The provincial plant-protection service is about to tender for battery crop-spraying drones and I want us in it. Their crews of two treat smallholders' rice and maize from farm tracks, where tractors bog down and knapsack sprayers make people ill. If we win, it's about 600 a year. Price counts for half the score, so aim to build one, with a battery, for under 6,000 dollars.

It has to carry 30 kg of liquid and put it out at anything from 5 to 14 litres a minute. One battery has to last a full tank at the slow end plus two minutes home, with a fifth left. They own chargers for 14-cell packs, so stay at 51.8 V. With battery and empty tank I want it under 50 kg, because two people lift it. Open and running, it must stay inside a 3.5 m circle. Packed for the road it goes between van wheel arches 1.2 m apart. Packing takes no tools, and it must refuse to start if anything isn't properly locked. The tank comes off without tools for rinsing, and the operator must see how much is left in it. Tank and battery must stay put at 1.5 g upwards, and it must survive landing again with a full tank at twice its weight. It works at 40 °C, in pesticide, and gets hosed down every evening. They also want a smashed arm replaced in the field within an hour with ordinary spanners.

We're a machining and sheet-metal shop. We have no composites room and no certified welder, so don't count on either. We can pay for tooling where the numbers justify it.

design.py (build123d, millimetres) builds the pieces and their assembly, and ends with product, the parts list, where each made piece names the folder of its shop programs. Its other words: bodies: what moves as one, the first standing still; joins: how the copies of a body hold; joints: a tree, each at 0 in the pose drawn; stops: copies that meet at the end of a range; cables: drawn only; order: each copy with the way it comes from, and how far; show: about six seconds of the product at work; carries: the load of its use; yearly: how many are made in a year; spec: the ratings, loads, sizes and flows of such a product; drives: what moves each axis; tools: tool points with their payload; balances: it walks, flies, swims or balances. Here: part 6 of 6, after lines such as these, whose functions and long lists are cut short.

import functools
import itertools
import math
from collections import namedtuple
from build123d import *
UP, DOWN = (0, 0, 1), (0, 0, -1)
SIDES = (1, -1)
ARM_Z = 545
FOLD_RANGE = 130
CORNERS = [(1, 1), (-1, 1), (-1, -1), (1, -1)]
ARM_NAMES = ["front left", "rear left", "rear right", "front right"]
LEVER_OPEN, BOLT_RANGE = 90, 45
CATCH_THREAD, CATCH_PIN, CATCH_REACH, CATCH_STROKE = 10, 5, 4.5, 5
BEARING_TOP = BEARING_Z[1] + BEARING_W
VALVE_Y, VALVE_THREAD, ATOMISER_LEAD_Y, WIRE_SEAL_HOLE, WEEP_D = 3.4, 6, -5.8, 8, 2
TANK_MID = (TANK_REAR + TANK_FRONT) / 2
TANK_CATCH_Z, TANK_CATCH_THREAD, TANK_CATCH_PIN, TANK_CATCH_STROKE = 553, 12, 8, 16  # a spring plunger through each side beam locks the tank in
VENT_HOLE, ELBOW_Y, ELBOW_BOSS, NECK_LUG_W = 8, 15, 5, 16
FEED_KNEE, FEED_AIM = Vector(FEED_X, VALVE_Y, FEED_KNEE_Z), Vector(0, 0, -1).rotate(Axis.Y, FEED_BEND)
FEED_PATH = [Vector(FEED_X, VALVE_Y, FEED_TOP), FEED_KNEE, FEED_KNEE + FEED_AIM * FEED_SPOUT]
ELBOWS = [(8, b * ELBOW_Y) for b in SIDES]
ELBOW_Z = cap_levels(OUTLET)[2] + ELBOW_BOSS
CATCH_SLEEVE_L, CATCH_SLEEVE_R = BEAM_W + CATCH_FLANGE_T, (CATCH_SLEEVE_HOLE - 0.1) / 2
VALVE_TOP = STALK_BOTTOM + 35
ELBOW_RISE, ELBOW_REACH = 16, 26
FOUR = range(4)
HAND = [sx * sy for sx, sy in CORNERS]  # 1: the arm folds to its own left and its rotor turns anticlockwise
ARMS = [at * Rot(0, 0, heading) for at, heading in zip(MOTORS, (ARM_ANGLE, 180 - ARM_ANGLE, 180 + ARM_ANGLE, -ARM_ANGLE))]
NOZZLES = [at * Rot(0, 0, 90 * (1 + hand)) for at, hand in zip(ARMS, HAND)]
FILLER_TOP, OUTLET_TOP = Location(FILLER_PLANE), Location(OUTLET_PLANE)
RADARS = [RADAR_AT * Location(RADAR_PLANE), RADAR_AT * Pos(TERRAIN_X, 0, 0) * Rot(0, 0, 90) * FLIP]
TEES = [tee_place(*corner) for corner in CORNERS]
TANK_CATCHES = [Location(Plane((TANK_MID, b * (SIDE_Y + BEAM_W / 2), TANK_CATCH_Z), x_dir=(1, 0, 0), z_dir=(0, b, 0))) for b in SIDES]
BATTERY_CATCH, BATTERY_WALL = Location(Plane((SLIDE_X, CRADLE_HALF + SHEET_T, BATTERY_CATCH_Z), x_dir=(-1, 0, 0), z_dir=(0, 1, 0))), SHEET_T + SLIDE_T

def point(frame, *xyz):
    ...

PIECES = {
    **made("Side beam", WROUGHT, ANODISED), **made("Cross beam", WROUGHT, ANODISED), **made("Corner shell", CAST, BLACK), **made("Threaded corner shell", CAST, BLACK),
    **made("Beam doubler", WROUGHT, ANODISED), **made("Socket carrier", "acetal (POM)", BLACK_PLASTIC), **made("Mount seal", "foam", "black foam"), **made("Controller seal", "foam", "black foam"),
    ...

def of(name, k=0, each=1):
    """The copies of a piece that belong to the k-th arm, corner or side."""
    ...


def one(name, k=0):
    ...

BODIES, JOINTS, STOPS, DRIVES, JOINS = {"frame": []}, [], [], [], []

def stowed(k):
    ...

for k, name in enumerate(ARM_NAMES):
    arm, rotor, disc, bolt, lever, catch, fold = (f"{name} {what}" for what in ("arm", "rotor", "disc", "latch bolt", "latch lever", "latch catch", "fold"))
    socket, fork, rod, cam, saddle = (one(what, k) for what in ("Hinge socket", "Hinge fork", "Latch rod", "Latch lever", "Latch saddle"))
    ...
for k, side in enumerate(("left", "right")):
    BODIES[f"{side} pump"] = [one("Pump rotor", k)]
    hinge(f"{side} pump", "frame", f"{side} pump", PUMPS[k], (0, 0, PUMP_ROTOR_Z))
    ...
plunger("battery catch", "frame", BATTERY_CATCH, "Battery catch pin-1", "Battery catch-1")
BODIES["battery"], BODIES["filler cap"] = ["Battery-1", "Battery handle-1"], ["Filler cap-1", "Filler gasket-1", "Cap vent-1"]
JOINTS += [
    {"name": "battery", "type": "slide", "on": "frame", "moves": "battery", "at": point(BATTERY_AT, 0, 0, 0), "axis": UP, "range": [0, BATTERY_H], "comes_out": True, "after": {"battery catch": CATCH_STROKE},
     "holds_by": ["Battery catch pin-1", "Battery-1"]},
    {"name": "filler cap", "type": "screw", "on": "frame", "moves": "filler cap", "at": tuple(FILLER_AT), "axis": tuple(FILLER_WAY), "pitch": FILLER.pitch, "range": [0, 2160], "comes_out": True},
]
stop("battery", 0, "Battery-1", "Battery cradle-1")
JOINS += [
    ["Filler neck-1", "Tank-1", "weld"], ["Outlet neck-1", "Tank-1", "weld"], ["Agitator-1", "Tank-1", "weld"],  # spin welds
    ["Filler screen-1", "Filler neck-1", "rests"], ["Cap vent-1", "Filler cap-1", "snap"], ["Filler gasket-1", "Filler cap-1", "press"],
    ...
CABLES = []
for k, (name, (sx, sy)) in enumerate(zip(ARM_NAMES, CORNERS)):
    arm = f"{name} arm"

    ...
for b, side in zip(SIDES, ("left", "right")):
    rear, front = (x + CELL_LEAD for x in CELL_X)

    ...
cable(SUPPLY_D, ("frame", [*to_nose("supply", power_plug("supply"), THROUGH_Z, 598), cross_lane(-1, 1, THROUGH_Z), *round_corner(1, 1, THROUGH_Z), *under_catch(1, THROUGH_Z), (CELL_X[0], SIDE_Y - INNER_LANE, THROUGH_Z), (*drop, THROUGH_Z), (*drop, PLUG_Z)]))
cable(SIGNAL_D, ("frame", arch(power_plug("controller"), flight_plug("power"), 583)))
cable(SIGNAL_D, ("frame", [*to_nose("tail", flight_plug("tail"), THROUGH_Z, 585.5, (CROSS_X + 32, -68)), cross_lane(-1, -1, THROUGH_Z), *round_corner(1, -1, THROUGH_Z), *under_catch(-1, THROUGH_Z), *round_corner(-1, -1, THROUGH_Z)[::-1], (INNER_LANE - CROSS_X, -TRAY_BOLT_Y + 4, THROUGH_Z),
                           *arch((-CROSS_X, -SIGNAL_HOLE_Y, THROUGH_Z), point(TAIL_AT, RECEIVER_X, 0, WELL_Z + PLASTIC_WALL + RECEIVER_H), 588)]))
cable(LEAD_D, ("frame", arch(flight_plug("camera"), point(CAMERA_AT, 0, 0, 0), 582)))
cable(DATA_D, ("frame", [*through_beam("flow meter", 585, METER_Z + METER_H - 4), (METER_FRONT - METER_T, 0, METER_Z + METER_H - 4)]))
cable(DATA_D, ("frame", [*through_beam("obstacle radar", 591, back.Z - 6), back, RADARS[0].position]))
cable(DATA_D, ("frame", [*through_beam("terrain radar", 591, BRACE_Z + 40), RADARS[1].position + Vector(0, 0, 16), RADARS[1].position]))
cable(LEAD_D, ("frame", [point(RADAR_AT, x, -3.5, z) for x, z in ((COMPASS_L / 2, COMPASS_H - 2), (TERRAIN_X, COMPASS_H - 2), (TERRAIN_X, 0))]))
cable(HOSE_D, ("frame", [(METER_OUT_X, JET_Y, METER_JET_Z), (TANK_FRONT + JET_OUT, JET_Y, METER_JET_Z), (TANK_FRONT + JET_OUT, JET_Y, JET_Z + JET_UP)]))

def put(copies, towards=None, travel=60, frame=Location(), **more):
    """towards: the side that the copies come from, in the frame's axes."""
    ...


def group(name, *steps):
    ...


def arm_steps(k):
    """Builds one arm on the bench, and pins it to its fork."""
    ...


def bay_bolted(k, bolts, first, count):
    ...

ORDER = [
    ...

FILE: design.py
    put("@pumps", DOWN, 30), put("@nose", UP, 100), put("@tail", UP, 60), *bay_bolted(1, "Bay bolt", 20, 2),
    put("Lead seal-1", UP, 30), put("Power board-1", UP, 50), put(of("Board damper", 0, 4), UP, 50), put("Flight controller-1", UP, 20), put(of("Board screw", 0, 4), UP, 20),
    group("tail cover", put("Tail cover-1"), put(of("Antenna", 0, 2), UP, 20), put(of("Antenna nut", 0, 2), DOWN, 45)),
    put(["Nose seal-1", "Tail seal-1"], UP, 20), put("Nose cover-1", UP, 40), put("@tail cover", UP, 40), put(of("Cover screw", 0, 8), UP, 20),
    *[group(f"gear {k + 1}", put(one("Gear loop", k)), put(of("Foot pad", k, 2), along=one("Gear loop", k))) for k in range(2)],
    put("@gear 1", DOWN, 45), put("@gear 2", DOWN, 45), *[step for k, (_, sy) in enumerate(CORNERS) for step in (put(one("Gear bolt", k), (0, sy, 0), 50), put(one("Gear nut", k), (0, -sy, 0), 15))],
    group("radars", put("Radar bracket-1"), put("Obstacle radar-1", UP, 20, RADARS[0]), put(of("Radar screw", 0, 2), DOWN, 20, RADARS[0]), put("Terrain radar-1", DOWN, 20), put(of("Radar screw", 1, 2), UP, 20), put("Compass-1", UP, 20)),
    *[put(one("Gear brace", k), (a, 0, 0), 40) for k, a in enumerate(SIDES)], *[put(one("Tee back", k), DOWN, 25, TEES[k]) for k in FOUR],
    *[step for k in FOUR for step in (put(one("Tee clamp", k), UP, 25, TEES[k]), put(of("Tee screw", k, 3), UP, 25, TEES[k]), put(one("Tee bolt", k), UP, 40, TEES[k]), put(one("Tee nut", k), DOWN, 15, TEES[k]))],
    put("@radars", UP, 30), put(of("Radar bolt", 0, 2), UP, 40), put(of("Radar nut", 0, 2), DOWN, 20),
    *[step for k in FOUR for step in arm_steps(k)],
    group("outlet", put("Outlet cap-1"), put("Outlet gasket-1", UP, 30), put(of("Suction elbow", 0, 2), DOWN, 20)),
    group("tank", put("Tank-1"), put("Filler neck-1", UP, 20, FILLER_TOP), put("Outlet neck-1", DOWN, 20), put("Filler screen-1", UP, 110, FILLER_TOP), put("Strainer-1", DOWN, 60), put("@outlet", DOWN, 30), put("Agitator-1", (1, 0, 0), 30)),
    put("@tank", UP, 480), *[put([one("Tank catch", k), one("Tank catch pin", k)], UP, 65, TANK_CATCHES[k]) for k in range(2)],
    group("filler cap", put("Filler cap-1"), put("Cap vent-1", UP, 20, FILLER_TOP), put("Filler gasket-1", DOWN, 30, FILLER_TOP)),
    put("@filler cap", UP, 30, FILLER_TOP), put(["Battery-1", "Battery handle-1"], UP, 420),
    put(["Battery catch-1", "Battery catch pin-1"], UP, 25, BATTERY_CATCH),
]


def spinning(turns):
    move = {f"{side} pump": 360 * turns for side in ("left", "right")}
    for name, hand in zip(ARM_NAMES, HAND):
        move |= {f"{name} rotor": 360 * turns * hand, f"{name} disc": -720 * turns}
    return move


def all_arms(what, value):
    return {f"{name} {what}": value for name in ARM_NAMES}


SHOW_TURNS = 5
SHOW = [
    {"light": True, "seconds": 0.3},
    {"move": spinning(SHOW_TURNS), "seconds": 3, "steady": True},
    {"move": all_arms("latch catch", CATCH_STROKE), "seconds": 0.2},
    {"move": {**all_arms("latch lever", LEVER_OPEN), **{joint: value + 360 * SHOW_TURNS * HAND[k] * joint.endswith("rotor") for k in FOUR for joint, value in stowed(k).items()}}, "seconds": 0.8},
    {"move": all_arms("latch bolt", BOLT_RANGE), "seconds": 0.4},
    {"move": all_arms("fold", FOLD_RANGE), "seconds": 2.2},
]

PAYLOAD_KG, PEAK_THRUST = 30, 345
TANK_LIFT = 240  # on each catch, when the full tank is thrown up at 1.5 g
product = {
    "name": "Crop-spraying quadcopter, 30 kg payload",
    "yearly": 600,
    "pieces": PIECES,
    "bodies": BODIES,
    "joins": JOINS,
    "joints": JOINTS,
    "stops": STOPS,
    "drives": DRIVES,
    "tools": [{"on": "Tank-1", "at": [TANK_MID, 0, ARM_Z], "payload_kg": PAYLOAD_KG}],
    "balances": True,
    "cables": CABLES,
    "order": ORDER,
    "show": SHOW,
    "carries": [{"on": ["Tank-1"], "newtons": 300}],
    "spec": {
        "grams": 41600,
        "volts": 51.8,
        "loads": [{"on": "Motor base-1", "newtons": PEAK_THRUST, "way": UP, "at": point(ARMS[0], 0, 0, BEARING_TOP)},
                  {"on": "Tank catch pin-1", "newtons": TANK_LIFT, "way": UP, "at": point(TANK_CATCHES[0], 0, 0, -CATCH_SLEEVE_L - TANK_CATCH_STROKE)}],
        "flows": [
            {"of": "water", "in": [TANK_MID, 0, ARM_Z], "out": point(OUTLET_TOP, ELBOWS[0][0] + ELBOW_REACH - 2, ELBOW_Y, ELBOW_Z + ELBOW_RISE), "bore": 6},
            {"of": "water", "in": point(NOZZLES[0], 0, VALVE_Y, VALVE_TOP - 2), "out": point(NOZZLES[0], *(FEED_PATH[-1] - FEED_AIM)), "bore": 2},
        ],
    },
}
